**Background**

A small builder of bench automation wants to sell a benchtop three-axis fluid dispensing robot from its catalogue. The buyers are small electronics shops, repair benches and college labs that now place adhesive dots by hand from a syringe. Their dots vary in size and place, and they have no automation engineer to set up a machine.

**Goals**

- Reach a working volume of 300 x 300 x 100 mm.
- Move at 500 mm/s in the horizontal directions and 250 mm/s vertically, and return to a taught point within 0.1 mm.
- Carry 5 kg of work and a 3 kg tool.
- Let work 80 mm tall pass beneath the head.
- Let the operator teach a job at the machine, without a computer.
- Come with a removable tray for discs 8 mm across.
- Not drip between dots. The syringe is changed by hand.

**Constraints**

- 400 machines a year, at a catalogue price near 3,500 euros. Parts and assembly may cost 1,400 euros.
- Bench space of 750 x 750 mm including everything that moves, loose cables apart, and 650 mm of height. Two people lift it, so at most 50 kg.
- 230 V mains through an IEC C14 inlet, with 350 W for the machine's electrics. Shop air at 0.6 MPa comes through 6 mm tube.
- It takes standard 30 ml Luer-lock barrels, 26.5 mm outside and rated for 0.7 MPa.
- One stop control removes drive power. The tool must not fall when power is lost.
- Adhesive drips and bench dust must not fall straight onto the drives.
- The builder works in aluminium and sheet metal. It can't grind long surfaces, and two fitters assemble the machine without alignment jigs.

# The design

**What the motion asks for**

I plan on 4 m/s², which reaches 500 mm/s in 0.125 s and 31 mm. The loaded table comes to about 10.2 kg, so it needs 10.2 x 4 = 41 N, or about 50 N with friction. The head with a 3 kg tool is about 8.2 kg and needs 33 N, or about 45 N with friction and the drag of its cable chain. The vertical slide with its tool is 4.15 kg and hangs with 41 N.

**Move the table or move the bridge**

A bridge travelling over a fixed table would keep the footprint constant. But it would carry columns, beam, head and tool, about 17 kg by estimate. That takes 68 N before friction and a drive on each side. Moving the table takes 50 N and one drive, so the bridge is fixed. The price is depth: at full travel the table stands 96 mm behind the base.

The columns could stand inside the 520 mm base width, which would leave 520 - 2 x 28 = 464 mm between them. The X axis needs 306 mm of stroke, a 100 mm carriage, two 25 mm bumpers and two 24 mm stop blocks: 504 mm. So the columns stand outside the base's side members, and the beam fits between them at 520 mm.

**Belts on all three axes**

A screw of 10 mm lead would turn at 3,000 rpm for 500 mm/s, where a stepper on 24 V has little torque left. A 20-tooth pulley of 3 mm pitch moves 60 mm a turn and needs 500 rpm. The cost limit favours this too: steppers without encoders, with one mount, pulley and toothed idler repeated on each axis.

| Axis | Needed | Available at top speed |
|---|---|---|
| X | 45 N | 85 N |
| Y | 50 N | 85 N |
| Z | 41 N weight + 17 N to accelerate, plus friction | 80 N |

A belt doesn't hold a load by itself. The Z motor therefore has a power-off brake: 1.5 N m at a 9.55 mm radius holds 157 N against 41 N.

X and Y belts are set to 45 N a run, so 90 N stands on each motor shaft, 24 mm from its flange. The motors are bought for 100 N of radial load. Z is set to 30 N a run, because near the top most of the 41 N weight adds to its 60 N. A start towards the motor from close beside it adds nearly the whole driving force, so the X and Y shafts briefly see about 135 N and the Z shaft about 105 N, all past their 100 N. The motor bearings are the weak point of the drives.

**Straight guides without grinding or jigs**

Bought linear guides replace ground ways. X and Y each have two 12 mm rails, 60 mm apart, with four blocks. Each rail is pushed against a milled shoulder 0.8 mm high, and one row of blocks against a 1 mm edge under the carriage. Dowels place the columns, beam, Y bed, table and tool plate, so the fitters need no jig to align them.

If the head's whole 80 N hung at the needle, 120 mm ahead of the X blocks, the couple would be 80 x 120 / 60 = 160 N on a rail, or 80 N a block. A 5 kg weight on the table's rear edge puts about 100 N on a Y block. Catalogue ratings for such blocks are in kilonewtons. Z gets one 15 mm rail with two blocks 80 mm apart; a 3 kg tool loads each by about 25 N.

**Keeping adhesive off the drives**

Each axis is a channel with its belt and rails inside and a cover over the opening. On X and Z, carriage arms pass the cover's two edges with 1 mm to spare on each side. On Y, the saddle passes under a raised cover and rises beside it to the table. A bellows would close the slots fully, but its folded length would come out of the travel. The slots stay open, and the blocks' wipers are the only seals.

The X and Z motors stand behind their profiles, under hoods. An X hood that stopped 4 mm short of the beam would leave the mount's edge open from above, so its top runs to the beam and turns up against it. The Z hood starts 12 mm behind the housing, clear of the mount's screws, and the mount stands higher than the hood. The housing's upper end cap therefore reaches 20 mm back above both, 8 mm past the hood's front edge. The lower end has the same cap.

**Syringe and air**

The needle stands 30 mm ahead of the tool plate, which lets the air adapter turn clear. A slit collar closes on the barrel with a thumb screw, and a ledge under the barrel's cone sets its height.

At 0.6 MPa the piston bore of 23.5 mm gives 434 mm² x 0.6 = 260 N. The adapter's hooks take this under the barrel's ears, so the holder doesn't feel it. The regulator can't be set above 0.6 MPa. Between dots the solenoid valve joins the syringe to a venturi, which draws the fluid back.

**How the pieces are made**

Side members, columns, beam, bed, Z housing and covers have constant sections, so they are extruded in 6063, sawn and machined. One die serves both side members, and another both columns. Carriages, mounts and plates are milled from 6061. Panels, hoods and the air box are steel sheet, lasered and folded, which needs no tool of its own.

The teach pendant has 31 keys, or 12,400 a year. That speaks for moulds, and three key shapes cover them all. Its shells are moulded in ABS as well. The tray is milled acetal with nests 9 mm across and 0.8 mm deep.

**Wires to a moving head**

The table needs no moving cable. The motor and sensor leads for X and Z climb inside the hollow columns. Those for Z continue through a chain laid at 44 mm radius, beside the 6 mm air tube. The X motor's lead and the chain's loom unplug at the column backs, so they can be changed with the base shut.

**Assembly and service**

The base frame is bolted first, and the Y module, built on the bench, goes onto it. The floor with its electrics closes the frame from below. Left column, X module and right column follow. The base is wired from above, then closed with rear panel, decks and fascia. Table, Z module, chain, air box, syringe and pendant come last. Each belt is tensioned by sliding its motor in slots against a spring balance.

**Check against the brief**

- Working volume: met, 300 x 300 x 100 mm with 3 mm of overrun at each end. With the tray on, nest floors lie 14.2 mm above the table, so a taught soft limit must stop the needle sooner.
- Speed and payloads: missed at the motor bearings. Thrust and guides are enough by calculation, but the bearings, loaded past 100 N for moments, aren't: all three motors must be bought for at least 90 + 50 = 140 N radial at the belt, which may cost more, and are to be tested. Few motors of this size are rated so high, so a source has yet to be found.
- Return within 0.1 mm: to be tested. One microstep is 60 / 6,400 = 0.009 mm, but belts and guides decide it.
- Work 80 mm tall: met on the bare table, with about 97 mm under the Z housing's lowest screw heads.
- Teaching without a computer: open. The pendant has the keys and display for it, but its software isn't part of this design, and must be written and tried by an operator before release.
- Tray for 8 mm discs: met, with 9 mm nests; it comes off by ten M5 screws.
- No dripping: to be tested with each fluid.
- Syringe change by hand: met, with one thumb screw and a turn of the adapter.
- Bench space: met, about 662 x 664 mm swept and 580 mm high.
- Mass: 42 kg estimated, under 50 kg; to be weighed.
- Electrics: met, about 11 A at 24 V, or 263 W of 350 W, which leaves 87 W for the supply's own loss.
- Mains lead, air tube and barrels: met, with a C14 inlet, a 6 mm push-in connector and a 26.7 mm holder bore for the 26.5 mm barrel, which sees at most 0.6 of its 0.7 MPa.
- Stop and power loss: met while every part is sound, missed after a single fault. The stop button cuts the drive relay and the brake's coil, so the brake shuts, but through a single channel. A second contact and relay must cut both as well, so that one welded contact can't keep the drives live. Each relay must be checked by itself before a restart, because in series one hides the other's weld. A broken Z belt would still let the tool fall. A balance spring between Z housing and slide must hold the 41 N without the belt; its room and its lift on a light tool have to be worked out.
- Drips and dust: met for direct falls onto belts, guides and the X and Y motors. Missed at the Z motor and its brake: the two grommets in the hood's top have 12 mm bores for leads of 4.5 and 2.5 mm, which leaves rings 3.75 and 4.75 mm wide open from above. A slit rubber plug round each lead must fill them. Fine dust can still enter the slots.
- No grinding or jigs: neither is called for, thanks to milled rail shoulders and dowels. Whether milling keeps each pair of shoulders parallel enough isn't shown: the guides' allowed error must go on the drawings and be measured on the first beams and beds.
- Price and works cost: not costed. Parts and assembly, with each machine's share of dies and moulds, have yet to be summed against the 1,400 euros.

Without encoders, a lost step goes unnoticed until the next homing, so the software must home the axes before each job. X and Y have no brake and can be pushed by hand when power is off.

I have yet to draw the stronger motors, the second stop channel, the balance spring and the grommets' plugs into the model that follows. All four hold up its release: the channel and the spring for safety, the others because the brief isn't met without them.

design.py (build123d, millimetres) builds the pieces and their assembly, and ends with product, the parts list, where each made piece names the folder of its shop programs. Its other words: bodies: what moves as one, the first standing still; joins: how the copies of a body hold; joints: a tree, each at 0 in the pose drawn; stops: copies that meet at the end of a range; loops: pins that close a linkage; couples: gears, screws, belts and cables; cables: drawn only; order: each copy with the way it comes from, and how far; show: about six seconds of the product at work; limp: a chain's hinge; carries: the load of its use; yearly: how many are made in a year; spec: the ratings, loads, sizes and flows of such a product; drives: what moves each axis; tools: tool points with their payload. Part 1 of 4:

FILE: design.py
"""Benchtop three-axis fluid dispensing robot, 300 x 300 x 100 mm."""

import cmath
import math
from functools import cache

from build123d import *


UP, DOWN, RIGHT, LEFT, BACK, FRONT = (0, 0, 1), (0, 0, -1), (1, 0, 0), (-1, 0, 0), (0, 1, 0), (0, -1, 0)
BOTH = (-1, 1)

# Metric threads: pitch, tap drill, clearance hole (ISO 273 medium), counterbore and its depth
PITCH = {3: 0.5, 4: 0.7, 5: 0.8, 6: 1, 8: 1.25, 12: 1}  # M12 x 1 is the round connectors' fine thread
CORE = {3: 2.5, 4: 3.3, 5: 4.2, 6: 5, 8: 6.8, 12: 11}
CLEAR = {3: 3.4, 4: 4.5, 5: 5.5, 6: 6.6, 8: 9}
SINK, SUNK = {3: 6.2, 4: 8, 5: 9.5, 6: 11}, {3: 3, 4: 2.5, 5: 5.5, 6: 6.5}
CLINCH = {3: (4.2, 6.3, 1.5), 4: (5.4, 7.9, 2)}  # self-clinching nuts: shank, body, height
DOWEL_D, DOWEL_L, DOWEL_PRESS, DOWEL_SLIP, DOWEL_PILOT = 4, 10, 3.98, 4.02, 3.8  # ISO 2338
DOWEL_SEAT = DOWEL_L / 2 + 0.3
DOWEL_SLOT = 5  # under the bed and in the columns the second pin of a pair stands in a slot this long
SHEET, BEND_R = 1.5, 1.5

# Base
BASE_W, DECK_Z = 520, 100
BASE_D = 535
FOOT_H, FLOOR_T = 20, 2
HALF, FLOOR_Z, REAR_Y = BASE_W / 2, FOOT_H + FLOOR_T, BASE_D - SHEET
SIDE_W, SIDE_Y, SLOT_W = 36, 34, 8
SIDE_WEB, SIDE_FLANGE = 10, 14
CROSS_W, CROSS_Y, CROSS_PITCH = 40, (130, 410), 20
CROSS_L, CROSS_Z = BASE_W - 2 * SIDE_W, FLOOR_Z + SIDE_FLANGE / 2
FOOT_X, FOOT_Y, FLOOR_SCREW_Y = 240, (85, 495), (180, 280, 370)
SEAM_Y, SLOPE_Y, SLOPE, LIP_Z = 68, 30, 50, 50
FASCIA_TOP = DECK_Z + SHEET
SLOPE_Z = FASCIA_TOP - SLOPE_Y * math.tan(math.radians(SLOPE))
FASCIA_SCREWS = ((41, 88), (58, 62))
FASCIA_HALF = HALF + 0.2 + SHEET
BUTTON_X, BUTTON_PITCH, BUTTON_D = 74, 44, 16
PANEL_Y, PANEL_TOP = 8, 62
PANEL_NUTS = [(x, 23) for x in (-220, -100, 100, 220)]
ROCKER_AT, ROCKER_CUT, SOCKET_AT = (163, 39), (24, 16), (-189, 38)
DSUB_PITCH = 25  # nine-pin D shell, IEC 60807-3
REAR_SCREWS = [(s * (HALF - SIDE_WEB / 2), z) for s in BOTH for z in (29, 78)]
FAN_AT, FAN_PITCH, GLAND_AT, INLET_AT, INLET_PITCH = (-150, 58), 50, (-205, 75), (185, 60), 36
DECK_IN, DECK_OUT, DECK_Y = 57, HALF - SIDE_W / 2 - SLOT_W / 2, (60, 531)
DECK_SCREW_X, DECK_SCREW_Y = 62, (245, 380, 515)

# Electrics on the floor
VENTS, VENT_SIZE = [(62, 190 + 12 * k) for k in range(14)], (50, 4)  # air inlet
SUPPLY_AT, SUPPLY_HOLES = (158, 270), (50, 150)  # 350 W enclosed supply
DRIVER_AT, DRIVER_PITCH = ((-172, 330), (-90, 330), (-184, 210)), 112  # X, Y, Z
STRIP_AT, STRIP_PITCH, RELAY_AT, RELAY_PITCH = (-85, 88), 92, (-180, 80), 44
EARTH_AT, PANEL_EARTH, REAR_EARTH, FASCIA_EARTH, DECK_EARTH = (140, 500), (130, 23), (115, 60), (24, 82), (120, 470)
CROSS_EARTH_X, SIDE_EARTH_Y, BED_EARTH = 150, 465, (350, 50)
CLIP_Y, CLIP_FOOT, CLIP_LOOP = (190, 340), 2.4, (12, -1.4)  # the mains wires' clips: places, thickness, middle of the loop
GROMMET_HOLE, GROMMET_BORE, SENSOR_WAY_D = 15, 12, 10  # the leads' plugs pass through them
LEAD_PLUG_W, LEAD_PLUG_IN, LEAD_PLUG_OUT, MOTOR_PLUG_H, SMALL_PLUG_H = 7, 7, 5, 6.8, 3.8
BOARD_AT, BOARD_SIZE, BOARD_HOLES, BOARD_T, STANDOFF_H = (-88, 210), (90, 114), (80, 104), 1.6, 10
BOARD_Z = FOOT_H + STANDOFF_H
BOARD_PLUGS = {"power": (26, -49), "stop": (11, -50), "start": (-1, -50), "reset": (-11, -50), "dispense": (-21, -50),
               "pendant": (-39, -33), "valve": (-39, -17), "x home": (-39, 1), "z home": (-39, 15), "y home": (-39, 29),
               "z drive": (-21, 50), "x drive": (-4, 50), "y drive": (13, 50), "brake": (39, 33), "relay": (39, 42)}

# Axis modules: depths count from the back of the profile
WALL, SEAT, BLOCK_TOP, WEB, DEPTH = 8, 22, 35, 8, 46
LIP, COVER_T, PAD_TOP, SHOULDER, RUN_GAP = 5, 3, 56, 0.8, 1
DATUM_H = 1  # the edge under each carriage that its guide blocks are pushed against
RAIL_GAUGE, BLOCK_SPAN, RAIL_SUNK, BLOCK_THREAD = 60, 48, 4.5, 3.5
# Miniature guides: rail width, height, length, hole pitch; block width, length, height, hole pitch across and along
MGN12 = (12, 8, 420, 25, 27, 45.4, 13, 20, 20)
MGN15 = (15, 10, 230, 40, 32, 42, 16, 25, 20)
MOTOR_W, MOTOR_HOLES, MOTOR_PILOT, SHAFT_D = 57, 47.14, 38.1, 8  # NEMA 23
MOTOR_L, Z_MOTOR_L, BRAKE_L, MOTOR_FLANGE = 76, 56, 38, 4.5
MOTOR_SOCKET, BRAKE_SOCKET = 10, 18  # from their rear faces
MOUNT_L, MOUNT_T, MOUNT_HOLES, TENSION = 92, 6, (76, 16), 5
TEETH, BELT_PITCH, BELT_W, BELT_T = 20, 3, 15, 1.2  # HTD 3M
PULLEY_D, FLANGE_D, PULLEY_SLOT = 18.34, 23, 24
IDLER_AT, IDLER_W, IDLER_SLEEVE = 9, 18, (6, 9)
BELT_IN, BELT_OUT, BELT_MID = PULLEY_D / 2, PULLEY_D / 2 + BELT_T, IDLER_AT + IDLER_W / 2
LONG_BELT, SHORT_BELT = 840, 474
LONG_SPAN, SHORT_SPAN = ((length - TEETH * BELT_PITCH) / 2 for length in (LONG_BELT, SHORT_BELT))
DEGREES_A_MM = 360 / (TEETH * BELT_PITCH)
CLAMP_L, CLAMP_T, CLAMP_FOOT, CLAMP_PLATE_T, CLAMP_SCREW_Z = 30, 6, 9.5, 4, 29
CLAMP_SCREWS, CLAMP_FIXING, CLAMP_HEEL, CLAMP_AT = 10, 22, 3, -15
CLAMP_GAP = BELT_T - 0.2  # the belt's back is squeezed by a sixth
BUFFER_D, BUFFER_H, FLAG_T, FLAG_HOLES, SENSOR_GAP, SENSOR_HOLES = 10, 20, 1, (8, 15), 13, (9, 16)
SENSOR_SOCKET = (27, 0, 2.8)
# A bumper takes the loaded table's 1.3 J at top speed in 5 mm, with 550 N; rails and belts have 10 mm to spare
BUMPER_D, BUMPER_L, BUMPER_AT = 12, 25, -30
TRAVEL, Z_TRAVEL, CARRIAGE_L = 300, 100, 100
OVERRUN = 3  # from the end of the travel to the buffer
STROKE = TRAVEL + 2 * OVERRUN

# Y axis and table
BED_PLATE_W, BED_PLATE_T, BED_TOP, BED_PORT, BED_PORT_SUNK = 112, 6, 121, (45.5, 111.5), 1.5
BED_Y = (SEAM_Y + BED_PLATE_T, REAR_Y - BED_PLATE_T)
BED_Z, TROUGH, BED_LEDGE, Y_SEAT, Y_SHELF = FLOOR_Z + SIDE_FLANGE, 14, (58, 66), 86, 81
BED_SCREW_X, BED_END_Z, BED_PLATE_Z = TROUGH + WALL / 2, 77, 71
Y_PULLEY, Y_MID, Y_SENSOR_X = (480, 51), sum(BED_Y) / 2, -51
TROUGH_FLOOR, BELT_WAY = 2.5, (26, 50, 5.5)  # a window in the floor lets the endless belt pass under the pulley's flange: width, length, corner
SADDLE_Z, CHEEK, CHEEK_PITCH = Y_SEAT + MGN12[6], (58, 68), 70
SADDLE_L = BED_Y[1] - BED_Y[0] - STROKE - 2 * BUMPER_L  # its bumpers meet the bed plates
TABLE_W, TABLE_D, TABLE_T, TABLE_Y, TABLE_Z, TABLE_R = 300, 330, 10, 195, 139, 12
TABLE_GRID = 25
FIXTURE_W, FIXTURE_D, FIXTURE_T, FIXTURE_Y = 264, 316, 15, 3
POCKET_D, POCKET_DEPTH, POCKET_PITCH, POCKETS = 9, 0.8, (27, 32), 10
FIXTURE_SCREWS = ((-126, 154), (-36, 154), (36, 154), (126, 154), (-4, 114), (101, 37), (-73, -133), (12, -133), (69, -133), (124, -137))
PIN_AT, STOP_X, STOP_SIZE, STOP_PITCH = (140, 138), 111, (42, 6, 7), 24
STOP_Y = FIXTURE_Y - FIXTURE_D / 2 - STOP_SIZE[1] / 2

# Bridge and X axis
COLUMN_W, COLUMN_D, COLUMN_Y, CAP_T = 28, 85, 420, 2
COLUMN_WALLS = (6, 12)
COLUMN_SCREWS, COLUMN_WAY = [(y, z) for y in (440, 485) for z in (45, 76)], (462, 60)
COLUMN_DOWELS, BEAM_DOWELS = [(462, z) for z in (29, 92)], ((14, 4), (-49, 18))  # the beam's are heights and depths in its section
MOTOR_PORT_Z, BRAKE_PORT_Z = 415, 385  # connectors in the columns' backs
BEAM_H, BEAM_Z, X_COVER_H, X_COVER_L, X_COVER_SCREWS = 106, 393, 86, 574, (565, 34)
BEAM_TOP, BEAM_BACK = BEAM_Z + BEAM_H / 2, COLUMN_Y + DEPTH
BEAM_TROUGH, BEAM_VOID, BEAM_PORTS, PORT_D = 17, (27, 38, 6, 16), (-44, -22, 22, 44), 11
BEAM_NOTCH = (-214, -188, 25, 15)  # the chain's cables drop through it behind the beam: from, to, floor, depth
X_PULLEY, X_SENSOR_W = 175, 41
X_STOP, X_STOP_PITCH, X_STOP_SUNK = (24, MGN12[0], DEPTH - SEAT - 1), 12, 4.5
X_HOOD, X_HOOD_HOLES = (100, 87, 41, 33, 16), (118, 44)  # width, depth, top, bottom, flange
X_HOOD_WAY = (70, 27)  # the motor lead's hole
HEAD_X = -17
X_RANGE = (-STROKE / 2 - HEAD_X, STROKE / 2 - HEAD_X)
HEAD_SCREWS = (78, 100)

# Cable chain 15 x 20, R28, laid at R44
LINK_PITCH, LINK_H, LINK_W, LINK_IN, CHAIN_R, LINKS, RESTING_LINKS = 18, 19, 28, 20, 44, 33, 14
CHAIN_X, CHAIN_Y, CHAIN_Z = -183, 452, BEAM_TOP + LINK_H / 2 + 0.3
LINK_BEND = 2 * math.degrees(math.asin(LINK_PITCH / 2 / 28))
LINK_GAP = 3.3  # half the notch between two links, which closes at their tightest bend
CHAIN_END, CHAIN_SCREWS = 25, (-38, 20, 10)

# Z axis: widths count from the middle of the housing
Z_W, Z_TOP, Z_CAP_T, Z_COVER_W, Z_COVER_SCREWS = 100, 563, 10, 81, 34
Z_BOTTOM, Z_BACK = 258, BEAM_BACK - PAD_TOP
Z_RIB, Z_RIB_TOP, Z_RAIL, Z_BLOCK_SPAN, Z_BUFFER = (-25, 4), 22.5, (-14, 387), 80, -1
Z_SEAT = BLOCK_TOP - MGN15[6]
Z_PULLEY, Z_CLAMP, Z_CAP_SCREWS, Z_WIRE = (17, 498), 8, (-31, 0, 31), (12, 556)
Z_HOOD, Z_HOOD_SCREWS = (-30, 49, 104, 64), (-42, (482, 518))  # left, right, depth, height
Z_HOOD_TOP = CHAIN_Z + 2 * CHAIN_R - LINK_H / 2
Z_HOOD_T, Z_HOOD_WAYS = 2, ((-13, 48), (-13, 82))  # for the motor's and the brake's lead
Z_ROOF = 20  # how far the end cap reaches behind the housing, over the motor mount and the hood's front edge
SLIDE_L, SLIDE_Z = 128, 388
PLATE_W, PLATE_Z, PLATE_R, PLATE_SCREWS, PLATE_SUNK, PLATE_CHAMFER = 112, (249, 461), 5, (95, 38), 4.5, 0.5
PLATE_T = 8
PLATE_Y = Z_BACK - PAD_TOP - PLATE_T
HOLDER_W, HOLDER_BAR, HOLDER_Z, HOLDER_SHELF = 37, (33, 6), (247, 313), 5.5
HOLDER_SCREW_Z, NEEDLE_OFFSET = (260, 280), 30  # the air adapter turns clear of the tool plate
COLLAR_R, COLLAR_SLIT, COLLAR_LUG, COLLAR_SCREW = 16.5, 1.5, (-10, 8.5), 12.5  # the lug's face and back, and its screw, behind the barrel
HOLDER_FOOT, LEDGE_D = (14, 22, -76, -61), 20.2  # width, reach, from and to
RING_D, RING_H = 31, 8
HORSESHOE, RING_SEAT = (36, -17.5), 1  # reach and underside; depth of the ring's seat
NEEDLE_Y, TIP_Z = PLATE_Y - NEEDLE_OFFSET, 200
BARREL_D, BARREL_BORE, BARREL_Z, PISTON_Z = 26.5, 23.5, (243, 354), (308, 322)  # 30 ml barrel with Luer lock, ISO 80369-7
NECK = ((5.5, 36), (BARREL_D / 2, BARREL_Z[0] - TIP_Z))  # the barrel's cone, from the needle's tip
SEAL_BORE, SEAL_CORD, SEAL_Z = 20, 2, -6  # O-ring 20 x 2, squeezed by a sixth
UNION_AT, UNION_LEAN = (10, 334, 511), 37

# The travel: Y is centred on the fixture, and Z takes the needle down to the bare table; with a fixture on, the taught soft limit stops it sooner
Y_CENTRE = NEEDLE_Y - TABLE_Y - FIXTURE_Y
Y_RANGE, SADDLE_Y = (Y_CENTRE - STROKE / 2, Y_CENTRE + STROKE / 2), Y_MID - Y_CENTRE
Z_LOW = TABLE_Z + TABLE_T - TIP_Z
Z_RANGE = (Z_LOW - OVERRUN, Z_LOW + Z_TRAVEL + OVERRUN)

# Air box
BOX_W, BOX_H, BOX_R = 84, 215, 2
BOX_D, BOX_LIP = 72, 16
BOX_X, BOX_Y, BOX_Z = -HALF - COLUMN_W - BOX_W / 2, COLUMN_Y - COVER_T, BEAM_TOP - BOX_H
GAUGE_D, FITTING_D, REGULATOR_D = 42, 12, 34  # panel threads; the regulator's ring passes over its knob
GAUGE_Z, THROTTLE_Z, REGULATOR_Z, FITTING_Y = 390, 334, 278, 434
BOX_SCREWS, LID_SCREWS = [(y, z) for y in (438, 476) for z in (252, 412)], (56, BOX_H - 20)
VALVE_AT, VALVE_SCREWS, PORT_X = (470, 337), (-9, 9), 28
G_THREAD = (9.73, 0.907)  # G1/8, ISO 228

# Teach pendant: x across, y up from its lower end, z out of its face from the parting
PENDANT_AT, PENDANT_T, PENDANT_L, PENDANT_R = (216, 172, 151), 14, 186, 6
PENDANT_OUTLINE = ((26, 0, 60), (39.5, 2, 10), (38, 82, 40), (51, 111, 18), (51, 182.5, 10), (28, PENDANT_L, 30))
PENDANT_WALL, PENDANT_DRAFT = 2.2, 2
SCREEN, SCREEN_Y, KEY_PITCH, PILOT_LAMP = (62, 45), 148.5, 14.2, (3, 121.5)
TALL_ROWS, LOW_ROWS = [73 + 12.3 * k for k in range(4)], [31 + 10.2 * k for k in range(4)]
TALL_KEY, LOW_KEY, WIDE_KEY = (12.6, 10.6), (12.6, 8.6), (18.6, 10.6)
KEY_H, KEY_FLANGE, KEY_PLAY = 2.6, 1, 0.2
KEY_COLUMNS = [KEY_PITCH * (k - 1.5) for k in range(4)]
PENDANT_POSTS = [(s * x, y) for s in BOTH for x, y in ((28, 17), (41, 120), (41, 169))]
PENDANT_BOARD_Z, DOME_H, PLUG_SEAT = 4, 0.6, (6, -3.9)
WELL_FLOOR, BOARD_HOLE = -2.4, 3.2
HANDLE_W, HANDLE_H, HANDLE_BAR, HANDLE_T, HANDLE_NECK = 54, 13.5, 5.5, 4.4, 40
HANGER_Z, HANGER_H, HANGER_T, HANGER_FLANGE, HANGER_SCREW_Y = 287, 34, 3, 22, (440, 485)
MAGNET_D, MAGNET_T, LOW_MAGNET_Y, TONGUE = 20, 3, 50, (44, 22)  # the hanger's tongue: width and lower end
PEG_D, PEG_L, PEG_THREAD, PEG_PITCH, PEG_MOUTH = 5, 10, 6, 48, 12
DSUB_ROWS, DSUB_LOCK = (8.2, 11.04), 3.2  # pin rows behind the flange and board-lock holes of a right-angle nine-pin socket
HANGER_Y = PENDANT_AT[1] + PENDANT_T


# ---------------------------------------------------------------- features

def facing(point, way):
    """A place whose +z points along way."""
    return Plane(origin=point, z_dir=way).location


def grid(across, along, x=0, y=0):
    """The four corners of a hole pattern about x, y."""
    return [(x + i * across / 2, y + j * along / 2) for i in BOTH for j in BOTH]


def mirrored(half):
    """A whole outline from its right half."""
    return [*half, *((-p[0], *p[1:]) for p in reversed(half))]


def outline(points, *holes):
    """A sketch through (x, y) corners; a third number rounds that corner."""
    with BuildSketch() as sketch:
        Polygon(*(p[:2] for p in points), align=None)
        for radius in sorted({p[2] for p in points if len(p) > 2}):
            corners = [p[:2] for p in points if p[2:] == (radius,)]
            fillet([v for v in sketch.vertices() if any(math.dist(c, (v.X, v.Y)) < 1e-6 for c in corners)], radius)
        for hole in holes:
            add(outline(hole), mode=Mode.SUBTRACT)
    return sketch.sketch


def corners(x0, x1, y0, y1, r=0):
    return [(x, y, r) if r else (x, y) for x, y in ((x0, y0), (x1, y0), (x1, y1), (x0, y1))]


def pads(spots, w, h, r=0):
    """A sketch of rounded rectangles; slots where r is half the smaller side."""
    with BuildSketch() as sketch:
        with Locations(*spots):
            if 2 * r >= min(w, h):
                SlotOverall(max(w, h), min(w, h), rotation=90 * (h > w))
            elif r:
                RectangleRounded(w, h, r)
            else:
                Rectangle(w, h)
    return sketch.sketch


def folded(points, t=SHEET, r=BEND_R):
    """The section of a bent sheet that lies to the left of a line of mould points."""
    p = [complex(*q) for q in points]
    ways = [(b - a) / abs(b - a) for a, b in zip(p, p[1:])]
    near, far = [], []
    for q, a, b in zip(p, [ways[0], *ways], [*ways, ways[-1]]):
        turn, inner = cmath.phase(b / a), q + 1j * t * (a + b) / (1 + (b / a).real)
        radii = [(r + t,), (r,)][::1 if turn > 0 else -1] if abs(turn) > 1e-6 else [(), ()]
        near.append((q.real, q.imag, *radii[0]))
        far.append((inner.real, inner.imag, *radii[1]))
    return outline(near + far[::-1])


def slab(sketch, axis, start, end, mode=Mode.ADD, taper=0):
    """Extrudes a sketch along x (drawn in y, z), y (drawn in x, z) or z."""
    plane = {"x": Plane.YZ.offset(start), "y": Plane.XZ.offset(-start), "z": Plane.XY.offset(start)}[axis]
    way = Vector({"x": RIGHT, "y": BACK, "z": UP}[axis]) * math.copysign(1, end - start)
    faces = [f if f.normal_at().dot(way) > 0 else -f for f in (plane * sketch).faces()]
    extrude(faces, amount=abs(end - start), taper=taper, mode=mode)


def block(x0, x1, y0, y1, z0, z1, mode=Mode.ADD):
    with Locations(((x0 + x1) / 2, (y0 + y1) / 2, (z0 + z1) / 2)):
        Box(abs(x1 - x0), abs(y1 - y0), abs(z1 - z0), mode=mode)


def boss(points, way, d, length, mode=Mode.ADD, tip=None):
    with Locations(*(facing(p, way) for p in points)):
        if tip is None:
            Cylinder(d / 2, length, align=(Align.CENTER, Align.CENTER, Align.MIN), mode=mode)
        else:
            Cone(d / 2, tip / 2, length, align=(Align.CENTER, Align.CENTER, Align.MIN), mode=mode)


def drill(points, way, d, depth):
    boss(points, way, d, depth, Mode.SUBTRACT)


def tap(points, way, m, depth, through=False):
    """Tapped holes; a blind one is drilled three pitches deeper."""
    drill(points, way, m, depth)
    if not through:
        drill(points, way, CORE[m], depth + 3 * PITCH[m])


def ream(points, way, d, depth=0):
    """Dowel holes. With no depth given, the hole takes half the pin and its pilot goes deeper."""
    drill(points, way, d, depth or DOWEL_SEAT)
    if not depth:
        drill(points, way, DOWEL_PILOT, DOWEL_SEAT + 0.9)


def counterbore(points, way, m, depth, sunk=None):
    drill(points, way, CLEAR[m], depth)
    drill(points, way, SINK[m], sunk or SUNK[m])


def dowel_slots(spots):
    """A sketch of the slots that take up the error in two pins' pitch."""
    return pads(spots, DOWEL_SLIP, DOWEL_SLOT, DOWEL_SLIP / 2)


def flutes(radius, count, d, z0, z1):
    """Grooves for the fingers round z."""
    places = [cmath.rect(radius, 2 * math.pi * k / count) for k in range(count)]
    drill([(p.real, p.imag, z0) for p in places], UP, d, z1 - z0)


def turned(profile, mode=Mode.ADD):
    """Revolves (radius, z) corners about z."""
    revolve((Plane.XZ * outline(profile)).faces(), Axis.Z, mode=mode)


def hexagon(across_flats, z0, z1, mode=Mode.ADD):
    radius = across_flats / math.sqrt(3)
    slab(outline([(radius * math.cos(k * math.pi / 3), radius * math.sin(k * math.pi / 3)) for k in range(6)]), "z", z0, z1, mode)


def d_shell(w, h):
    """The keyed outline of a D connector."""
    lean = h * math.tan(math.radians(10))
    return outline(mirrored([(w / 2 - lean, -h / 2, 2), (w / 2, h / 2, 2)]))


def rail_holes(guide):
    """Where a rail's screws stand, from its middle."""
    length, pitch = guide[2:4]
    count = int((length - 10) // pitch) + 1
    return [pitch * (k - (count - 1) / 2) for k in range(count)]


# Hole patterns that two pieces share
BLOCKS = grid(BLOCK_SPAN, RAIL_GAUGE)
BLOCK_SCREWS = [p for x, y in BLOCKS for p in grid(MGN12[8], MGN12[7], x, y)]
Z_BLOCKS = [(Z_RAIL[0], s * Z_BLOCK_SPAN / 2) for s in BOTH]
Z_BLOCK_SCREWS = [p for x, y in Z_BLOCKS for p in grid(MGN15[7], MGN15[8], x, y)]
CLAMP_MID = BELT_OUT + CLAMP_T / 2
TOOL_SCREWS = [(s * PLATE_SCREWS[0] / 2, PLATE_SCREWS[1] * (k - 1.5)) for s in BOTH for k in range(4)]
TABLE_SCREWS = grid(sum(CHEEK), CHEEK_PITCH)
COLUMN_BOLTS = COLUMN_SCREWS + [(BEAM_BACK - PORT_D, BEAM_Z + w) for w in BEAM_PORTS]
BRIDGE_DOWELS = COLUMN_DOWELS + [(BEAM_BACK - d, BEAM_Z + w) for w, d in BEAM_DOWELS]
BED_DOWELS, TABLE_DOWELS = [(BED_SCREW_X, y) for y in CROSS_Y], [(s * sum(CHEEK) / 2, 0) for s in BOTH]
HEAD_DOWELS, TOOL_DOWELS = [(Z_PULLEY[0], s * HEAD_SCREWS[1] / 2) for s in BOTH], [(s * (PLATE_SCREWS[0] / 2 + 2), 0) for s in BOTH]
STOP_SCREWS = [(s * STOP_X + k * STOP_PITCH / 2, STOP_Y) for s in BOTH for k in BOTH]
FLOOR_SCREWS = [(s * FOOT_X, y) for s in BOTH for y in FLOOR_SCREW_Y]
FLOOR_NUTS = [*((x, y + s * DRIVER_PITCH / 2) for x, y in DRIVER_AT for s in BOTH),
              *((x + s * pitch / 2, y) for (x, y), pitch in ((STRIP_AT, STRIP_PITCH), (RELAY_AT, RELAY_PITCH)) for s in BOTH)]
X_STOPS = [(s * ((STROKE + CARRIAGE_L + X_STOP[0]) / 2 + BUMPER_L), BUMPER_AT) for s in BOTH]
X_STOP_SCREWS = [(x + s * X_STOP_PITCH / 2, w) for x, w in X_STOPS for s in BOTH]
Z_BUFFERS = [(Z_BUFFER, SLIDE_Z + end + s * (SLIDE_L + BUFFER_D) / 2) for s, end in zip(BOTH, Z_RANGE)]
X_HOME = -STROKE / 2 - CARRIAGE_L / 2 - SENSOR_GAP
Y_HOME = SADDLE_Y + Y_RANGE[1] - SADDLE_L / 2 - SENSOR_GAP
Z_HOME = SLIDE_Z + Z_RANGE[1] + SLIDE_L / 2 + SENSOR_GAP
KEYS = {"Digit key": [(x, y) for x in KEY_COLUMNS[:3] for y in LOW_ROWS],
        "Function key": [(KEY_COLUMNS[3], y) for y in LOW_ROWS],
        "Jog key": [(x, y) for x in KEY_COLUMNS[:3] for y in TALL_ROWS[:3] if (x, y) != (KEY_COLUMNS[1], TALL_ROWS[1])],
        "Speed key": [(KEY_COLUMNS[1], TALL_ROWS[1])],
        "Run key": [(KEY_COLUMNS[3], y) for y in TALL_ROWS[1:3]],
        "Halt key": [(KEY_COLUMNS[3], TALL_ROWS[0])],
        "Page key": [(x, TALL_ROWS[3]) for x in KEY_COLUMNS[::3]],
        "Enter key": [(0, TALL_ROWS[3])]}
KEY_SIZES = {name: LOW_KEY if name in ("Digit key", "Function key") else WIDE_KEY if name == "Enter key" else TALL_KEY for name in KEYS}
SLOPE_FACE = Plane((0, SLOPE_Y / 2, (FASCIA_TOP + SLOPE_Z) / 2), RIGHT, (0, -math.sin(math.radians(SLOPE)), math.cos(math.radians(SLOPE))))
CONTROLS = [SLOPE_FACE.location * Location((BUTTON_X + k * BUTTON_PITCH, 0, 0)) for k in range(4)]  # dispense, reset, stop, start


# ---------------------------------------------------------------- base

def side_member_section():
    top, mid = DECK_Z - FLOOR_Z, -SIDE_W / 2
    return [(-SIDE_W, 0, 0.5), (0, 0, 0.5), (0, top, 2), (mid + SLOT_W / 2, top, 0.5), (mid + SLOT_W / 2, top - 4), (mid + 7, top - 4), (mid + 7, top - 9, 1),
            (mid - 7, top - 9, 1), (mid - 7, top - 4), (mid - SLOT_W / 2, top - 4), (mid - SLOT_W / 2, top - SHEET), (-SIDE_W, top - SHEET, 0.5),
            (-SIDE_W, top - SIDE_FLANGE, 0.5), (-SIDE_WEB, top - SIDE_FLANGE, 2), (-SIDE_WEB, SIDE_FLANGE, 2), (-SIDE_W, SIDE_FLANGE, 0.5)]


def make_right_side_member(hand=1):
    length = REAR_Y - SIDE_Y
    outside = lambda spots: [(0, y - SIDE_Y, z - FLOOR_Z) for y, z in spots]
    inside = lambda places: [(-SIDE_W, y - SIDE_Y, CROSS_Z - FLOOR_Z) for y in places]
    below = lambda places: [(FOOT_X - HALF, y - SIDE_Y, 0) for y in places]
    with BuildPart() as member:
        slab(outline(side_member_section()), "y", 0, length)
        counterbore(outside((y + s * CROSS_PITCH / 2, CROSS_Z) for y in CROSS_Y for s in BOTH), LEFT, 6, SIDE_W)
        tap(outside(COLUMN_SCREWS), LEFT, 6, SIDE_WEB, through=True)
        ream(outside(COLUMN_DOWELS), LEFT, DOWEL_PRESS)
        ream(inside(CROSS_Y), RIGHT, DOWEL_SLIP)
        tap(inside((SIDE_EARTH_Y, *CLIP_Y) if hand > 0 else [SIDE_EARTH_Y]), RIGHT, 4, 8)
        drill(outside([COLUMN_WAY]), LEFT, 18, SIDE_WEB)
        tap(outside(FASCIA_SCREWS[:1]), LEFT, 4, 7.5)
        tap(outside(FASCIA_SCREWS[1:]), LEFT, 4, SIDE_WEB, through=True)
        tap(below(FOOT_Y), UP, 8, SIDE_FLANGE, through=True)
        tap(below(FLOOR_SCREW_Y), UP, 4, SIDE_FLANGE, through=True)
        tap([(x - HALF, length, z - FLOOR_Z) for x, z in REAR_SCREWS if x > 0], FRONT, 4, 10)
        if hand < 0:
            mirror(about=Plane.YZ, mode=Mode.REPLACE)
    return member.part


def make_left_side_member():
    return make_right_side_member(-1)


def make_cross_member():
    with BuildPart() as bar:
        block(-CROSS_L / 2, CROSS_L / 2, -CROSS_W / 2, CROSS_W / 2, 0, SIDE_FLANGE)
        for s in BOTH:
            tap([(s * CROSS_L / 2, k * CROSS_PITCH / 2, SIDE_FLANGE / 2) for k in BOTH], (-s, 0, 0), 6, 13)
            ream([(s * CROSS_L / 2, 0, SIDE_FLANGE / 2)], (-s, 0, 0), DOWEL_PRESS, DOWEL_SEAT)
        counterbore([(x, y, 0) for x, y in grid(2 * BED_SCREW_X, CROSS_PITCH)], UP, 5, SIDE_FLANGE)
        ream([(BED_SCREW_X, 0, 0)], UP, DOWEL_PRESS, SIDE_FLANGE)
        tap([(s * CROSS_EARTH_X, 0, 0) for s in BOTH], UP, 4, SIDE_FLANGE, through=True)
    return bar.part


def make_floor():
    below = lambda spots: [(x, y, 0) for x, y in spots]
    with BuildPart() as floor:
        slab(outline(corners(-HALF, HALF, PANEL_Y + 6, REAR_Y - 0.5, 2)), "z", 0, FLOOR_T)
        drill(below((s * FOOT_X, y) for s in BOTH for y in FOOT_Y), UP, CLEAR[8], FLOOR_T)
        drill(below(FLOOR_SCREWS + PANEL_NUTS + grid(*SUPPLY_HOLES, *SUPPLY_AT)), UP, CLEAR[4], FLOOR_T)
        drill(below(FLOOR_NUTS), UP, CLINCH[4][0], FLOOR_T)
        drill(below(grid(*BOARD_HOLES, *BOARD_AT)), UP, CLINCH[3][0], FLOOR_T)
        drill(below([EARTH_AT]), UP, 4, FLOOR_T)
        slab(pads(VENTS, *VENT_SIZE, VENT_SIZE[1] / 2), "z", 0, FLOOR_T, Mode.SUBTRACT)
    return floor.part


def make_front_panel():
    top, inner, end = PANEL_TOP - FLOOR_Z, HALF - SHEET - BEND_R, SIDE_Y - PANEL_Y - 0.3
    with BuildPart() as panel:
        slab(folded([(0, top), (0, 0), (end - 3, 0)]), "x", -inner, inner)
        slab(folded([(-HALF, end), (-HALF, 0), (HALF, 0), (HALF, end)]), "z", SHEET + BEND_R + 1, top)
        slab(pads([(s * (HALF - SHEET / 2), (end + 4) / 2) for s in BOTH], SHEET, end - 4), "z", 0.3, top)
        slab(pads([(ROCKER_AT[0], ROCKER_AT[1] - FLOOR_Z)], *ROCKER_CUT), "y", 0, SHEET, Mode.SUBTRACT)
        slab(Pos(SOCKET_AT[0], SOCKET_AT[1] - FLOOR_Z) * d_shell(19.6, 10.6), "y", 0, SHEET, Mode.SUBTRACT)
        drill([(SOCKET_AT[0] + s * DSUB_PITCH / 2, 0, SOCKET_AT[1] - FLOOR_Z) for s in BOTH], BACK, 3.2, SHEET)
        drill([(x, y - PANEL_Y, 0) for x, y in PANEL_NUTS], UP, CLINCH[4][0], SHEET)
        drill([(PANEL_EARTH[0], PANEL_EARTH[1] - PANEL_Y, 0)], UP, 4, SHEET)
    return panel.part


def make_fascia():
    """Its origin is on the floor, under the middle of its lip."""
    outer, start = FASCIA_HALF, SLOPE_Y + 3
    inner, under = outer - SHEET - BEND_R, FASCIA_TOP - SHEET - BEND_R - 0.5
    shoulder = SLOPE_Y - (FASCIA_TOP - under) / math.tan(math.radians(SLOPE))
    with BuildPart() as fascia:
        slab(folded([(SEAM_Y, FASCIA_TOP), (SLOPE_Y, FASCIA_TOP), (0, SLOPE_Z), (0, LIP_Z)]), "x", -HALF, HALF)
        for s in BOTH:
            slab(outline([(SLOPE_Y - 3, FASCIA_TOP + 1), (SEAM_Y, FASCIA_TOP + 1), (SEAM_Y, under - 2), (SLOPE_Y + 1, under - 2), (SLOPE_Y - 3, under - 2 + 4 / math.tan(math.radians(SLOPE)))]),
                 "x", s * inner, s * HALF, Mode.SUBTRACT)
        slab(folded([(outer, LIP_Z), (outer, FASCIA_TOP), (-outer, FASCIA_TOP), (-outer, LIP_Z)]), "y", start, SEAM_Y)
        for s in BOTH:
            slab(outline([(0, LIP_Z), (start, LIP_Z), (start, under), (shoulder, under), (0, SLOPE_Z, 3)]), "x", s * outer, s * (outer - SHEET))
            drill([(s * outer, y, z) for y, z in FASCIA_SCREWS], (-s, 0, 0), CLEAR[4], SHEET)
        drill([(outer, *FASCIA_EARTH)], LEFT, 4, SHEET)
        drill([at.position for at in CONTROLS], -SLOPE_FACE.z_dir, BUTTON_D + 0.2, SHEET)
    return fascia.part


def make_rear_panel():
    top, lip = FASCIA_TOP - FOOT_H, 11
    face = lambda spots: [(x, 0, z - FOOT_H) for x, z in spots]
    with BuildPart() as panel:
        block(-HALF, HALF, -SHEET, 0, 0, top - SHEET - BEND_R - 2)
        for s in BOTH:
            slab(folded([(0, 0), (0, top), (-lip, top)]), "x", s * DECK_IN, s * (DECK_OUT - 1))
            block(s * (DECK_OUT + 1), s * HALF, -SHEET, 0, 0, top - SHEET)
        drill(face(REAR_SCREWS), FRONT, CLEAR[4], SHEET)
        drill(face(grid(FAN_PITCH, FAN_PITCH, *FAN_AT)), FRONT, 3.8, SHEET)
        for k in range(-4, 5):
            slab(pads([(FAN_AT[0] + 6 * k, FAN_AT[1] - FOOT_H)], 4, round(2 * math.sqrt(27 ** 2 - (6 * k) ** 2)), 2), "y", -SHEET, 0, Mode.SUBTRACT)
        drill(face([GLAND_AT]), FRONT, FITTING_D + 0.2, SHEET)
        drill(face([REAR_EARTH]), FRONT, 4, SHEET)
        slab(pads([(INLET_AT[0], INLET_AT[1] - FOOT_H)], 27.4, 31.4, 2), "y", -SHEET, 0, Mode.SUBTRACT)  # IEC 60320 C14 with fuse drawer
        drill(face((INLET_AT[0] + s * INLET_PITCH / 2, INLET_AT[1]) for s in BOTH), FRONT, CLEAR[3], SHEET)
    return panel.part


def make_deck():
    with BuildPart() as deck:
        slab(outline(corners(DECK_IN, DECK_OUT, *DECK_Y, 1)), "z", -SHEET / 2, SHEET / 2)
        drill([(DECK_SCREW_X, y, -SHEET / 2) for y in DECK_SCREW_Y], UP, CLEAR[3], SHEET)
        drill([(*DECK_EARTH, -SHEET / 2)], UP, 4, SHEET)
    return deck.part


# ---------------------------------------------------------------- pieces that the three axes share

def make_motor_mount():
    with BuildPart() as mount:
        slab(pads([(0, 0)], MOUNT_L, MOTOR_W, 4), "z", 0, MOUNT_T)
        bore = MOTOR_PILOT / 2 + 0.05  # NEMA 23 pilot
        turned([(0, 0), (bore + 0.5, 0), (bore, 0.5), (bore, MOUNT_T), (0, MOUNT_T)], Mode.SUBTRACT)
        tap([(x, y, 0) for x, y in grid(MOTOR_HOLES, MOTOR_HOLES)], UP, 4, MOUNT_T, through=True)
        slab(pads(grid(*MOUNT_HOLES), CLEAR[4] + TENSION, CLEAR[4], CLEAR[4] / 2), "z", 0, MOUNT_T, Mode.SUBTRACT)
    return mount.part


def make_belt_clamp(height=CLAMP_T):
    """y = 0 lies on the back of the belt; the heel keeps the toothed plate square."""
    top = BLOCK_TOP - CLAMP_FOOT
    with BuildPart() as clamp:
        block(-CLAMP_L / 2, CLAMP_L / 2, 0, height, 0, top)
        block(-CLAMP_L / 2, CLAMP_L / 2, -CLAMP_GAP, 0, top - CLAMP_HEEL, top)
        spots = [(s * CLAMP_SCREWS / 2, 0, CLAMP_SCREW_Z - CLAMP_FOOT) for s in BOTH]
        if height == CLAMP_T:
            tap(spots, BACK, 3, height, through=True)
            tap([(s * CLAMP_FIXING / 2, height / 2, top) for s in BOTH], DOWN, 3, 7)
        else:
            tap(spots, BACK, 3, 7)
            tap([(s * CLAMP_FIXING / 2, height, WALL + TROUGH - CLAMP_FOOT) for s in BOTH], FRONT, 3, 7)
    return clamp.part


def make_belt_arm():
    return make_belt_clamp(SADDLE_Z - Y_PULLEY[1] - BELT_OUT)


GROOVES, GROOVE = [BELT_PITCH * (k - 4) for k in range(9)], (1.9, 1.1)  # HTD 3M teeth


def belt_grooves():
    return pads([(x, BELT_W / 2) for x in GROOVES], GROOVE[0], BELT_W + 4, GROOVE[0] / 2)


def make_clamp_plate():
    top = BLOCK_TOP - CLAMP_FOOT
    with BuildPart() as plate:
        block(-CLAMP_L / 2, CLAMP_L / 2, 0, top, -CLAMP_PLATE_T, 0)
        slab(belt_grooves(), "z", -GROOVE[1], 0, Mode.SUBTRACT)
        drill([(s * CLAMP_SCREWS / 2, CLAMP_SCREW_Z - CLAMP_FOOT, 0) for s in BOTH], DOWN, CLEAR[3], CLAMP_PLATE_T)
    return plate.part


def make_flag():
    t, reach = FLAG_T, SENSOR_GAP + 3
    with BuildPart() as flag:
        slab(folded([(0, FLAG_HOLES[1] + 4), (0, -t / 2), (reach, -t / 2)], t, t), "z", -3.5, 3.5)
        block(reach - 8, reach, -t / 2, t / 2, -9.5, 0)
        drill([(0, y, 0) for y in FLAG_HOLES], RIGHT, CLEAR[3], t)
    return flag.part


def carriage_section(housing, cover, pad, datum):
    """A web behind the cover, two arms through the slots, and a pad on each; the blocks' datum edge stands under the left arm."""
    outer, inner, top = housing / 2 - LIP - RUN_GAP, cover / 2 + RUN_GAP, PAD_TOP - BLOCK_TOP
    under = DEPTH + 1 - BLOCK_TOP
    arms = mirrored([(outer, under), (pad, under), (pad, top), (inner, top), (inner, WEB)])
    return [(-outer, -DATUM_H), (datum, -DATUM_H), (datum, 0), (outer, 0), *arms]


def cover_section(width):
    return mirrored([(width / 2, 0, 0.5), (width / 2, COVER_T, 1.5)])


# ---------------------------------------------------------------- Y axis and table

def y_bed_section():
    shelf, top, under = Y_SEAT + SHOULDER - BED_Z, DECK_Z - SHEET - BED_Z, Y_SHELF - BED_Z
    return mirrored([(TROUGH + WALL, 0, 0.5), (TROUGH + WALL, under, 0.4), (BED_LEDGE[1], under, 1), (BED_LEDGE[1], top, 0.5), (BED_LEDGE[0], top, 0.5),
                     (BED_LEDGE[0], shelf), (TROUGH, shelf, 0.5), (TROUGH, TROUGH_FLOOR, 0.5)])


Y_SENSOR_SLOT = (Y_SENSOR_X, Y_HOME - 43 - BED_Y[0])
BELT_WINDOW = pads([(0, Y_PULLEY[0] - BED_Y[0])], *BELT_WAY)
BED_SLOT, BED_SLOT_DEPTH = dowel_slots([(BED_DOWELS[1][0], BED_DOWELS[1][1] - BED_Y[0])]), DOWEL_L / 2 + 0.5
RAIL_SEATS = [(s * (RAIL_GAUGE / 2 + 0.2), MGN12[0] + 0.4) for s in BOTH]  # middle and width; the inner flank is the rail's shoulder


def make_y_bed():
    length, shelf, side = BED_Y[1] - BED_Y[0], Y_SEAT + SHOULDER - BED_Z, TROUGH + WALL
    on_top = lambda spots, z=shelf: [(x, y - BED_Y[0], z) for x, y in spots]
    pulley, axis = Y_PULLEY[0] - BED_Y[0], Y_PULLEY[1] - BED_Z
    with BuildPart() as bed:
        slab(outline(y_bed_section()), "y", 0, length)
        for middle, width in RAIL_SEATS:
            block(middle - width / 2, middle + width / 2, 0, length, shelf - SHOULDER, shelf, Mode.SUBTRACT)
        tap(on_top((s * RAIL_GAUGE / 2, Y_MID + y) for s in BOTH for y in rail_holes(MGN12)), DOWN, 3, 6, through=True)
        tap(on_top((Y_SENSOR_X, Y_HOME - y) for y in SENSOR_HOLES), DOWN, 3, 6, through=True)
        slab(pads([Y_SENSOR_SLOT], 8, 18, 4), "z", shelf - 6, shelf, Mode.SUBTRACT)
        tap([(side, BED_EARTH[0] - BED_Y[0], BED_EARTH[1] - BED_Z)], LEFT, 4, WALL, through=True)
        tap(on_top(((s * DECK_SCREW_X, y) for s in BOTH for y in DECK_SCREW_Y), DECK_Z - SHEET - BED_Z), DOWN, 3, 8)
        tap(on_top((p for y in CROSS_Y for p in grid(2 * BED_SCREW_X, CROSS_PITCH, 0, y)), 0), UP, 5, 9)
        ream(on_top(BED_DOWELS[:1], 0), UP, DOWEL_SLIP)
        slab(BED_SLOT, "z", 0, BED_SLOT_DEPTH, Mode.SUBTRACT)
        slab(pads([(pulley, axis)], PULLEY_SLOT + TENSION, PULLEY_SLOT, PULLEY_SLOT / 2), "x", -side, -TROUGH, Mode.SUBTRACT)
        slab(BELT_WINDOW, "z", 0, TROUGH_FLOOR, Mode.SUBTRACT)
        tap([(-side, y, z) for y, z in grid(*MOUNT_HOLES, pulley, axis)], RIGHT, 4, WALL, through=True)
        tap([(-side, pulley - LONG_SPAN, axis)], RIGHT, 6, WALL, through=True)
        drill([(side, pulley - LONG_SPAN, axis)], LEFT, 11, WALL)
        for y, way in ((0, BACK), (length, FRONT)):
            tap([(s * BED_SCREW_X, y, BED_END_Z - BED_Z) for s in BOTH], way, 4, 10)
    return bed.part


def make_bed_plate():
    with BuildPart() as plate:
        slab(outline(corners(-BED_PLATE_W / 2, BED_PLATE_W / 2, 0, BED_TOP - BED_PLATE_Z, 1)), "z", 0, BED_PLATE_T)
        counterbore([(s * BED_SCREW_X, BED_END_Z - BED_PLATE_Z, BED_PLATE_T) for s in BOTH], DOWN, 4, BED_PLATE_T)
        counterbore([(s * BED_PORT[0], BED_PORT[1] - BED_PLATE_Z, BED_PLATE_T) for s in BOTH], DOWN, 4, BED_PLATE_T, BED_PORT_SUNK)
    return plate.part


def y_cover_section():
    edge, under = BED_PLATE_W / 2, SADDLE_Z + WEB + 0.8 - BED_TOP
    return mirrored([(edge, 0, 1), (edge, under, 0.5), (edge - 2.5, under, 0.5), (edge - 2.5, -COVER_T, 1), (BED_PORT[0] + 3.7, -COVER_T, 1),
                     (BED_PORT[0] + 3.7, under, 2), (BED_PORT[0] - 3.7, under, 2), (BED_PORT[0] - 3.7, -COVER_T, 1)])


def make_y_cover():
    length = BED_Y[1] - BED_Y[0]
    with BuildPart() as cover:
        slab(outline(y_cover_section()), "y", 0, length)
        for y, way in ((0, BACK), (length, FRONT)):
            tap([(s * BED_PORT[0], y, BED_PORT[1] - BED_TOP) for s in BOTH], way, 4, 10)
    return cover.part


def saddle_section():
    """The blocks' datum edge stands under its right cheek."""
    edge, datum, wing, top = DECK_IN - 1, (RAIL_GAUGE + MGN12[4]) / 2, DECK_Z + 2.5 - SADDLE_Z, TABLE_Z - SADDLE_Z
    cheeks = mirrored([(edge, wing), (CHEEK[1], wing), (CHEEK[1], top), (CHEEK[0], top), (CHEEK[0], WEB)])
    return [(-edge, 0), (datum, 0), (datum, -DATUM_H), (edge, -DATUM_H), *cheeks]


def make_saddle():
    with BuildPart() as saddle:
        slab(outline(saddle_section()), "y", -SADDLE_L / 2, SADDLE_L / 2)
        counterbore([(x, y, WEB) for y, x in BLOCK_SCREWS] + [(0, CLAMP_AT + s * CLAMP_FIXING / 2, WEB) for s in BOTH], DOWN, 3, WEB)
        tap([(x, y, TABLE_Z - SADDLE_Z) for x, y in TABLE_SCREWS], DOWN, 5, 11)
        ream([(x, y, TABLE_Z - SADDLE_Z) for x, y in TABLE_DOWELS], DOWN, DOWEL_PRESS)
        tap([(Y_SENSOR_X + x, -SADDLE_L / 2, WEB / 2) for x in FLAG_HOLES], BACK, 3, 6)
        for s in BOTH:
            tap([(-BUMPER_AT, s * SADDLE_L / 2, WEB / 2)], (0, -s, 0), 4, 8)
    return saddle.part

def make_table():
    fixing = [(x, y + SADDLE_Y - TABLE_Y) for x, y in TABLE_SCREWS]
    spare = [(TABLE_GRID * i, TABLE_GRID * j) for i in range(-5, 6) for j in range(-5, 6)]  # for other fixtures
    spare = [p for p in spare if all(math.dist(p, q) > 11 for q in (*fixing, *FIXTURE_SCREWS)) and (abs(p[0]) < 55 or abs(p[0]) > 70)]
    on_top = lambda spots: [(x, y, TABLE_T) for x, y in spots]
    with BuildPart() as table:
        slab(pads([(0, 0)], TABLE_W, TABLE_D, TABLE_R), "z", 0, TABLE_T)
        counterbore(on_top(fixing), DOWN, 5, TABLE_T)
        ream(on_top((x, y + SADDLE_Y - TABLE_Y) for x, y in TABLE_DOWELS), DOWN, DOWEL_SLIP, TABLE_T)
        tap(on_top(FIXTURE_SCREWS), DOWN, 5, TABLE_T, through=True)
        tap(on_top(spare + grid(2 * PIN_AT[0], 2 * PIN_AT[1])), DOWN, 4, TABLE_T, through=True)
        drill(on_top(STOP_SCREWS), DOWN, CLEAR[3], TABLE_T)
    return table.part


def make_fixture():
    nests = [(POCKET_PITCH[0] * (i - (POCKETS - 1) / 2), POCKET_PITCH[1] * (j - (POCKETS - 1) / 2)) for i in range(POCKETS) for j in range(POCKETS)]
    screws = [(x, y - FIXTURE_Y) for x, y in FIXTURE_SCREWS]
    with BuildPart() as fixture:
        slab(pads([(0, 0)], FIXTURE_W, FIXTURE_D, 2), "z", 0, FIXTURE_T)
        drill([(*p, FIXTURE_T) for p in nests if all(math.dist(p, q) > 10.5 for q in screws)], DOWN, POCKET_D, POCKET_DEPTH)
        drill([(*p, FIXTURE_T) for p in screws], DOWN, CLEAR[5], FIXTURE_T)
    return fixture.part


def make_fixture_stop():
    with BuildPart() as stop:
        slab(pads([(0, 0)], *STOP_SIZE[:2], 1), "z", 0, STOP_SIZE[2])
        tap([(s * STOP_PITCH / 2, 0, STOP_SIZE[2]) for s in BOTH], DOWN, 3, STOP_SIZE[2], through=True)
    return stop.part


PIN_PROFILE = ((0, -8), (1.5, -8), (2, -7.5), (2, -1.5), (1.5, -1.5), (1.5, 0), (4.25, 0), (4.25, 4), (3.75, 4.5), (2.25, 4.5), (1.75, 18.5), (1.25, 19), (0, 19))


def make_corner_pin():
    with BuildPart() as pin:
        turned(PIN_PROFILE)
    return pin.part


# ---------------------------------------------------------------- bridge and X axis

COLUMN_L = BEAM_TOP - CAP_T - FLOOR_Z
CAP_SCREWS = [(COLUMN_W / 2, y) for y in (COLUMN_WALLS[1] / 2 + 0.5, COLUMN_D - COLUMN_WALLS[1] / 2 - 0.5)]


def column_section():
    """The outline with its grooves, and the hollow that the wires climb in."""
    w, d, (side, end) = COLUMN_W, COLUMN_D, COLUMN_WALLS
    flank = [(x, y + k) for y in (8, d - 8) for x, k in ((0, -1.5), (1, -1.5), (1, 1.5), (0, 1.5))]
    face = [(w / 2 - 2, 0), (w / 2 - 2, 1.6), (w / 2 + 2, 1.6), (w / 2 + 2, 0)]
    edge = [(0, 0, 1), *face, (w, 0, 1), *((w - x, y) for x, y in flank), (w, d, 1), *((x, d - y) for x, y in face[::-1]), (0, d, 1), *flank[::-1]]
    return edge, corners(side, w - side, end, d - end, 2)


def make_right_column(hand=1):
    side = COLUMN_WALLS[0]
    wall = lambda spots, x=0: [(x, y - COLUMN_Y, z - FLOOR_Z) for y, z in spots]
    with BuildPart() as column:
        slab(outline(*column_section()), "z", 0, COLUMN_L)
        drill(wall(COLUMN_BOLTS), RIGHT, CLEAR[6], side)
        drill(wall(COLUMN_BOLTS, COLUMN_W), LEFT, SINK[6], side)
        drill(wall([COLUMN_WAY]), RIGHT, 22, side)
        ream(wall(BRIDGE_DOWELS[::2]), RIGHT, DOWEL_SLIP, side)
        slab(dowel_slots([spot[1:] for spot in wall(BRIDGE_DOWELS[1::2])]), "x", 0, side, Mode.SUBTRACT)
        tap([(X_COVER_SCREWS[0] / 2 - HALF, 0, BEAM_Z + s * X_COVER_SCREWS[1] / 2 - FLOOR_Z) for s in BOTH], BACK, 4, COLUMN_WALLS[1], through=True)
        tap([(x, y, COLUMN_L) for x, y in CAP_SCREWS], DOWN, 3, 7)
        ports = [MOTOR_PORT_Z] if hand > 0 else [MOTOR_PORT_Z, BRAKE_PORT_Z]
        tap([(COLUMN_W / 2, COLUMN_D, z - FLOOR_Z) for z in ports], FRONT, 12, COLUMN_WALLS[1], through=True)
        if hand > 0:
            tap(wall((y, HANGER_Z) for y in HANGER_SCREW_Y), RIGHT, 4, side, through=True)
        else:
            drill(wall([(BEAM_BACK - SEAT - 4, BEAM_Z + X_SENSOR_W)]), RIGHT, SENSOR_WAY_D, side)
            tap(wall(BOX_SCREWS, COLUMN_W), LEFT, 4, side, through=True)
            mirror(about=Plane.YZ, mode=Mode.REPLACE)
    return column.part


def make_left_column():
    return make_right_column(-1)


def make_column_cap():
    with BuildPart() as cap:
        slab(outline(corners(0, COLUMN_W, 0, COLUMN_D, 1)), "z", 0, CAP_T)
        drill([(x, y, 0) for x, y in CAP_SCREWS], UP, CLEAR[3], CAP_T)
    return cap.part


def beam_section():
    edge, shelf, (w0, w1, d0, d1) = BEAM_H / 2, SEAT + SHOULDER, BEAM_VOID
    channel = mirrored([(edge, 0, 1), (edge, DEPTH, 1), (edge - LIP, DEPTH, 0.5), (edge - LIP, shelf), (BEAM_TROUGH, shelf, 0.5), (BEAM_TROUGH, WALL, 1)])
    return channel, corners(w0, w1, d0, d1, 1), corners(-w1, -w0, d0, d1, 1)


def beam_notch():
    """It runs out over the beam's top."""
    start, end, floor, _ = BEAM_NOTCH
    return outline(corners(start, end, floor, BEAM_H / 2 + 6, 5.5))


def make_beam():
    """x along it, y up, z forward from its back."""
    shelf = SEAT + SHOULDER
    with BuildPart() as beam:
        slab(outline(*beam_section()), "x", -HALF, HALF)
        for middle, width in RAIL_SEATS:
            block(-HALF, HALF, middle - width / 2, middle + width / 2, SEAT, shelf, Mode.SUBTRACT)
        tap([(x, s * RAIL_GAUGE / 2, SEAT) for s in BOTH for x in rail_holes(MGN12)], DOWN, 3, SEAT - BEAM_VOID[3], through=True)
        tap([(X_HOME - x, X_SENSOR_W, shelf) for x in SENSOR_HOLES], DOWN, 3, 7)
        tap([(x, y, SEAT) for x, y in X_STOP_SCREWS], DOWN, 4, SEAT - BEAM_VOID[3], through=True)
        slab(pads([(X_PULLEY, 0)], PULLEY_SLOT + TENSION, PULLEY_SLOT, PULLEY_SLOT / 2), "z", 0, WALL, Mode.SUBTRACT)
        tap([(x, y, 0) for x, y in grid(*MOUNT_HOLES, X_PULLEY)], UP, 4, WALL, through=True)
        tap([(X_PULLEY - LONG_SPAN, 0, 0)], UP, 6, WALL, through=True)
        tap([(x, y, 0) for x, y in grid(*X_HOOD_HOLES, X_PULLEY)], UP, 4, 8)
        for s in BOTH:
            tap([(s * HALF, w, PORT_D) for w in BEAM_PORTS], (-s, 0, 0), 6, 15)
            ream([(s * HALF, w, d) for w, d in BEAM_DOWELS], (-s, 0, 0), DOWEL_PRESS, DOWEL_SEAT)
        tap([(CHAIN_X + CHAIN_SCREWS[0], BEAM_H / 2, BEAM_BACK - CHAIN_Y + s * CHAIN_SCREWS[2] / 2) for s in BOTH], FRONT, 3, 6.5)
        slab(beam_notch(), "z", 0, BEAM_NOTCH[3], Mode.SUBTRACT)
    return beam.part


def make_stop_block():
    """It stands in the lower rail's seat, where the X carriage's bumper meets it."""
    length, width, height = X_STOP
    with BuildPart() as stop:
        slab(pads([(0, 0)], length, width, 0.5), "z", 0, height)
        counterbore([(s * X_STOP_PITCH / 2, 0, height) for s in BOTH], DOWN, 4, height, X_STOP_SUNK)
    return stop.part


def make_x_cover():
    with BuildPart() as cover:
        slab(outline(cover_section(X_COVER_H)), "x", -X_COVER_L / 2, X_COVER_L / 2)
        drill([(x, y, 0) for x, y in grid(*X_COVER_SCREWS)], UP, CLEAR[4], COVER_T)
    return cover.part


def x_carriage_section():
    return carriage_section(BEAM_H, X_COVER_H, HEAD_SCREWS[1] / 2 + 6, -(RAIL_GAUGE + MGN12[4]) / 2)


def make_x_carriage():
    with BuildPart() as carriage:
        slab(outline(x_carriage_section()), "x", -CARRIAGE_L / 2, CARRIAGE_L / 2)
        counterbore([(x, y, WEB) for x, y in BLOCK_SCREWS] + [(CLAMP_AT + s * CLAMP_FIXING / 2, CLAMP_MID, WEB) for s in BOTH], DOWN, 3, WEB)
        tap([(x, y, PAD_TOP - BLOCK_TOP) for x, y in grid(*HEAD_SCREWS)], DOWN, 5, PAD_TOP - DEPTH - 1, through=True)
        ream([(x, y, PAD_TOP - BLOCK_TOP) for x, y in HEAD_DOWELS], DOWN, DOWEL_PRESS)
        tap([(-CARRIAGE_L / 2, X_SENSOR_W - y, WEB / 2) for y in FLAG_HOLES], RIGHT, 3, 6)
        for s in BOTH:
            tap([(s * CARRIAGE_L / 2, BUMPER_AT, WEB / 2)], (-s, 0, 0), 4, 8)
    return carriage.part


def make_x_hood():
    """x along the beam, y out of its back."""
    width, depth, top, bottom, flange = X_HOOD
    w, corner = width / 2, SHEET + BEND_R
    with BuildPart() as hood:
        slab(folded([(w + flange, SHEET), (w, SHEET), (w, depth), (-w, depth), (-w, SHEET), (-w - flange, SHEET)]), "z", -bottom + corner + 0.5, top - corner - 0.5)
        # Its top turns up against the beam, so nothing falls between them
        slab(folded([(4, -bottom), (depth, -bottom), (depth, top), (SHEET, top), (SHEET, top + 10)]), "x", -w + corner + 0.5, w - corner - 0.5)
        drill([(x, 0, z) for x, z in grid(*X_HOOD_HOLES)], BACK, CLEAR[4], SHEET)
        drill([(w, *X_HOOD_WAY)], LEFT, GROMMET_HOLE, SHEET)
        slab(pads([(10 * k, 4) for k in range(-3, 4)], 4, 40, 2), "y", depth - SHEET, depth, Mode.SUBTRACT)
    return hood.part


# ---------------------------------------------------------------- Z axis and tool

def z_body_section():
    edge, (left, right) = Z_W / 2, Z_RIB
    channel = [(-edge, 0, 1), (edge, 0, 1), (edge, DEPTH, 1), (edge - LIP, DEPTH, 0.5), (edge - LIP, WALL, 0.5), (right, WALL, 0.5), (right, Z_RIB_TOP, 0.5),
               (left, Z_RIB_TOP, 0.5), (left, WALL, 0.5), (LIP - edge, WALL, 0.5), (LIP - edge, DEPTH, 0.5), (-edge, DEPTH, 1)]
    return channel, corners(left + 5, Z_RAIL[0] + 7, 6, Z_SEAT - 6, 1)


Z_RAIL_SEAT = (Z_RAIL[0] - 0.2, Z_RAIL[1] - Z_BOTTOM, MGN15[0] + 0.4, MGN15[2] + 12, 5.5)  # middle, width, length, corner
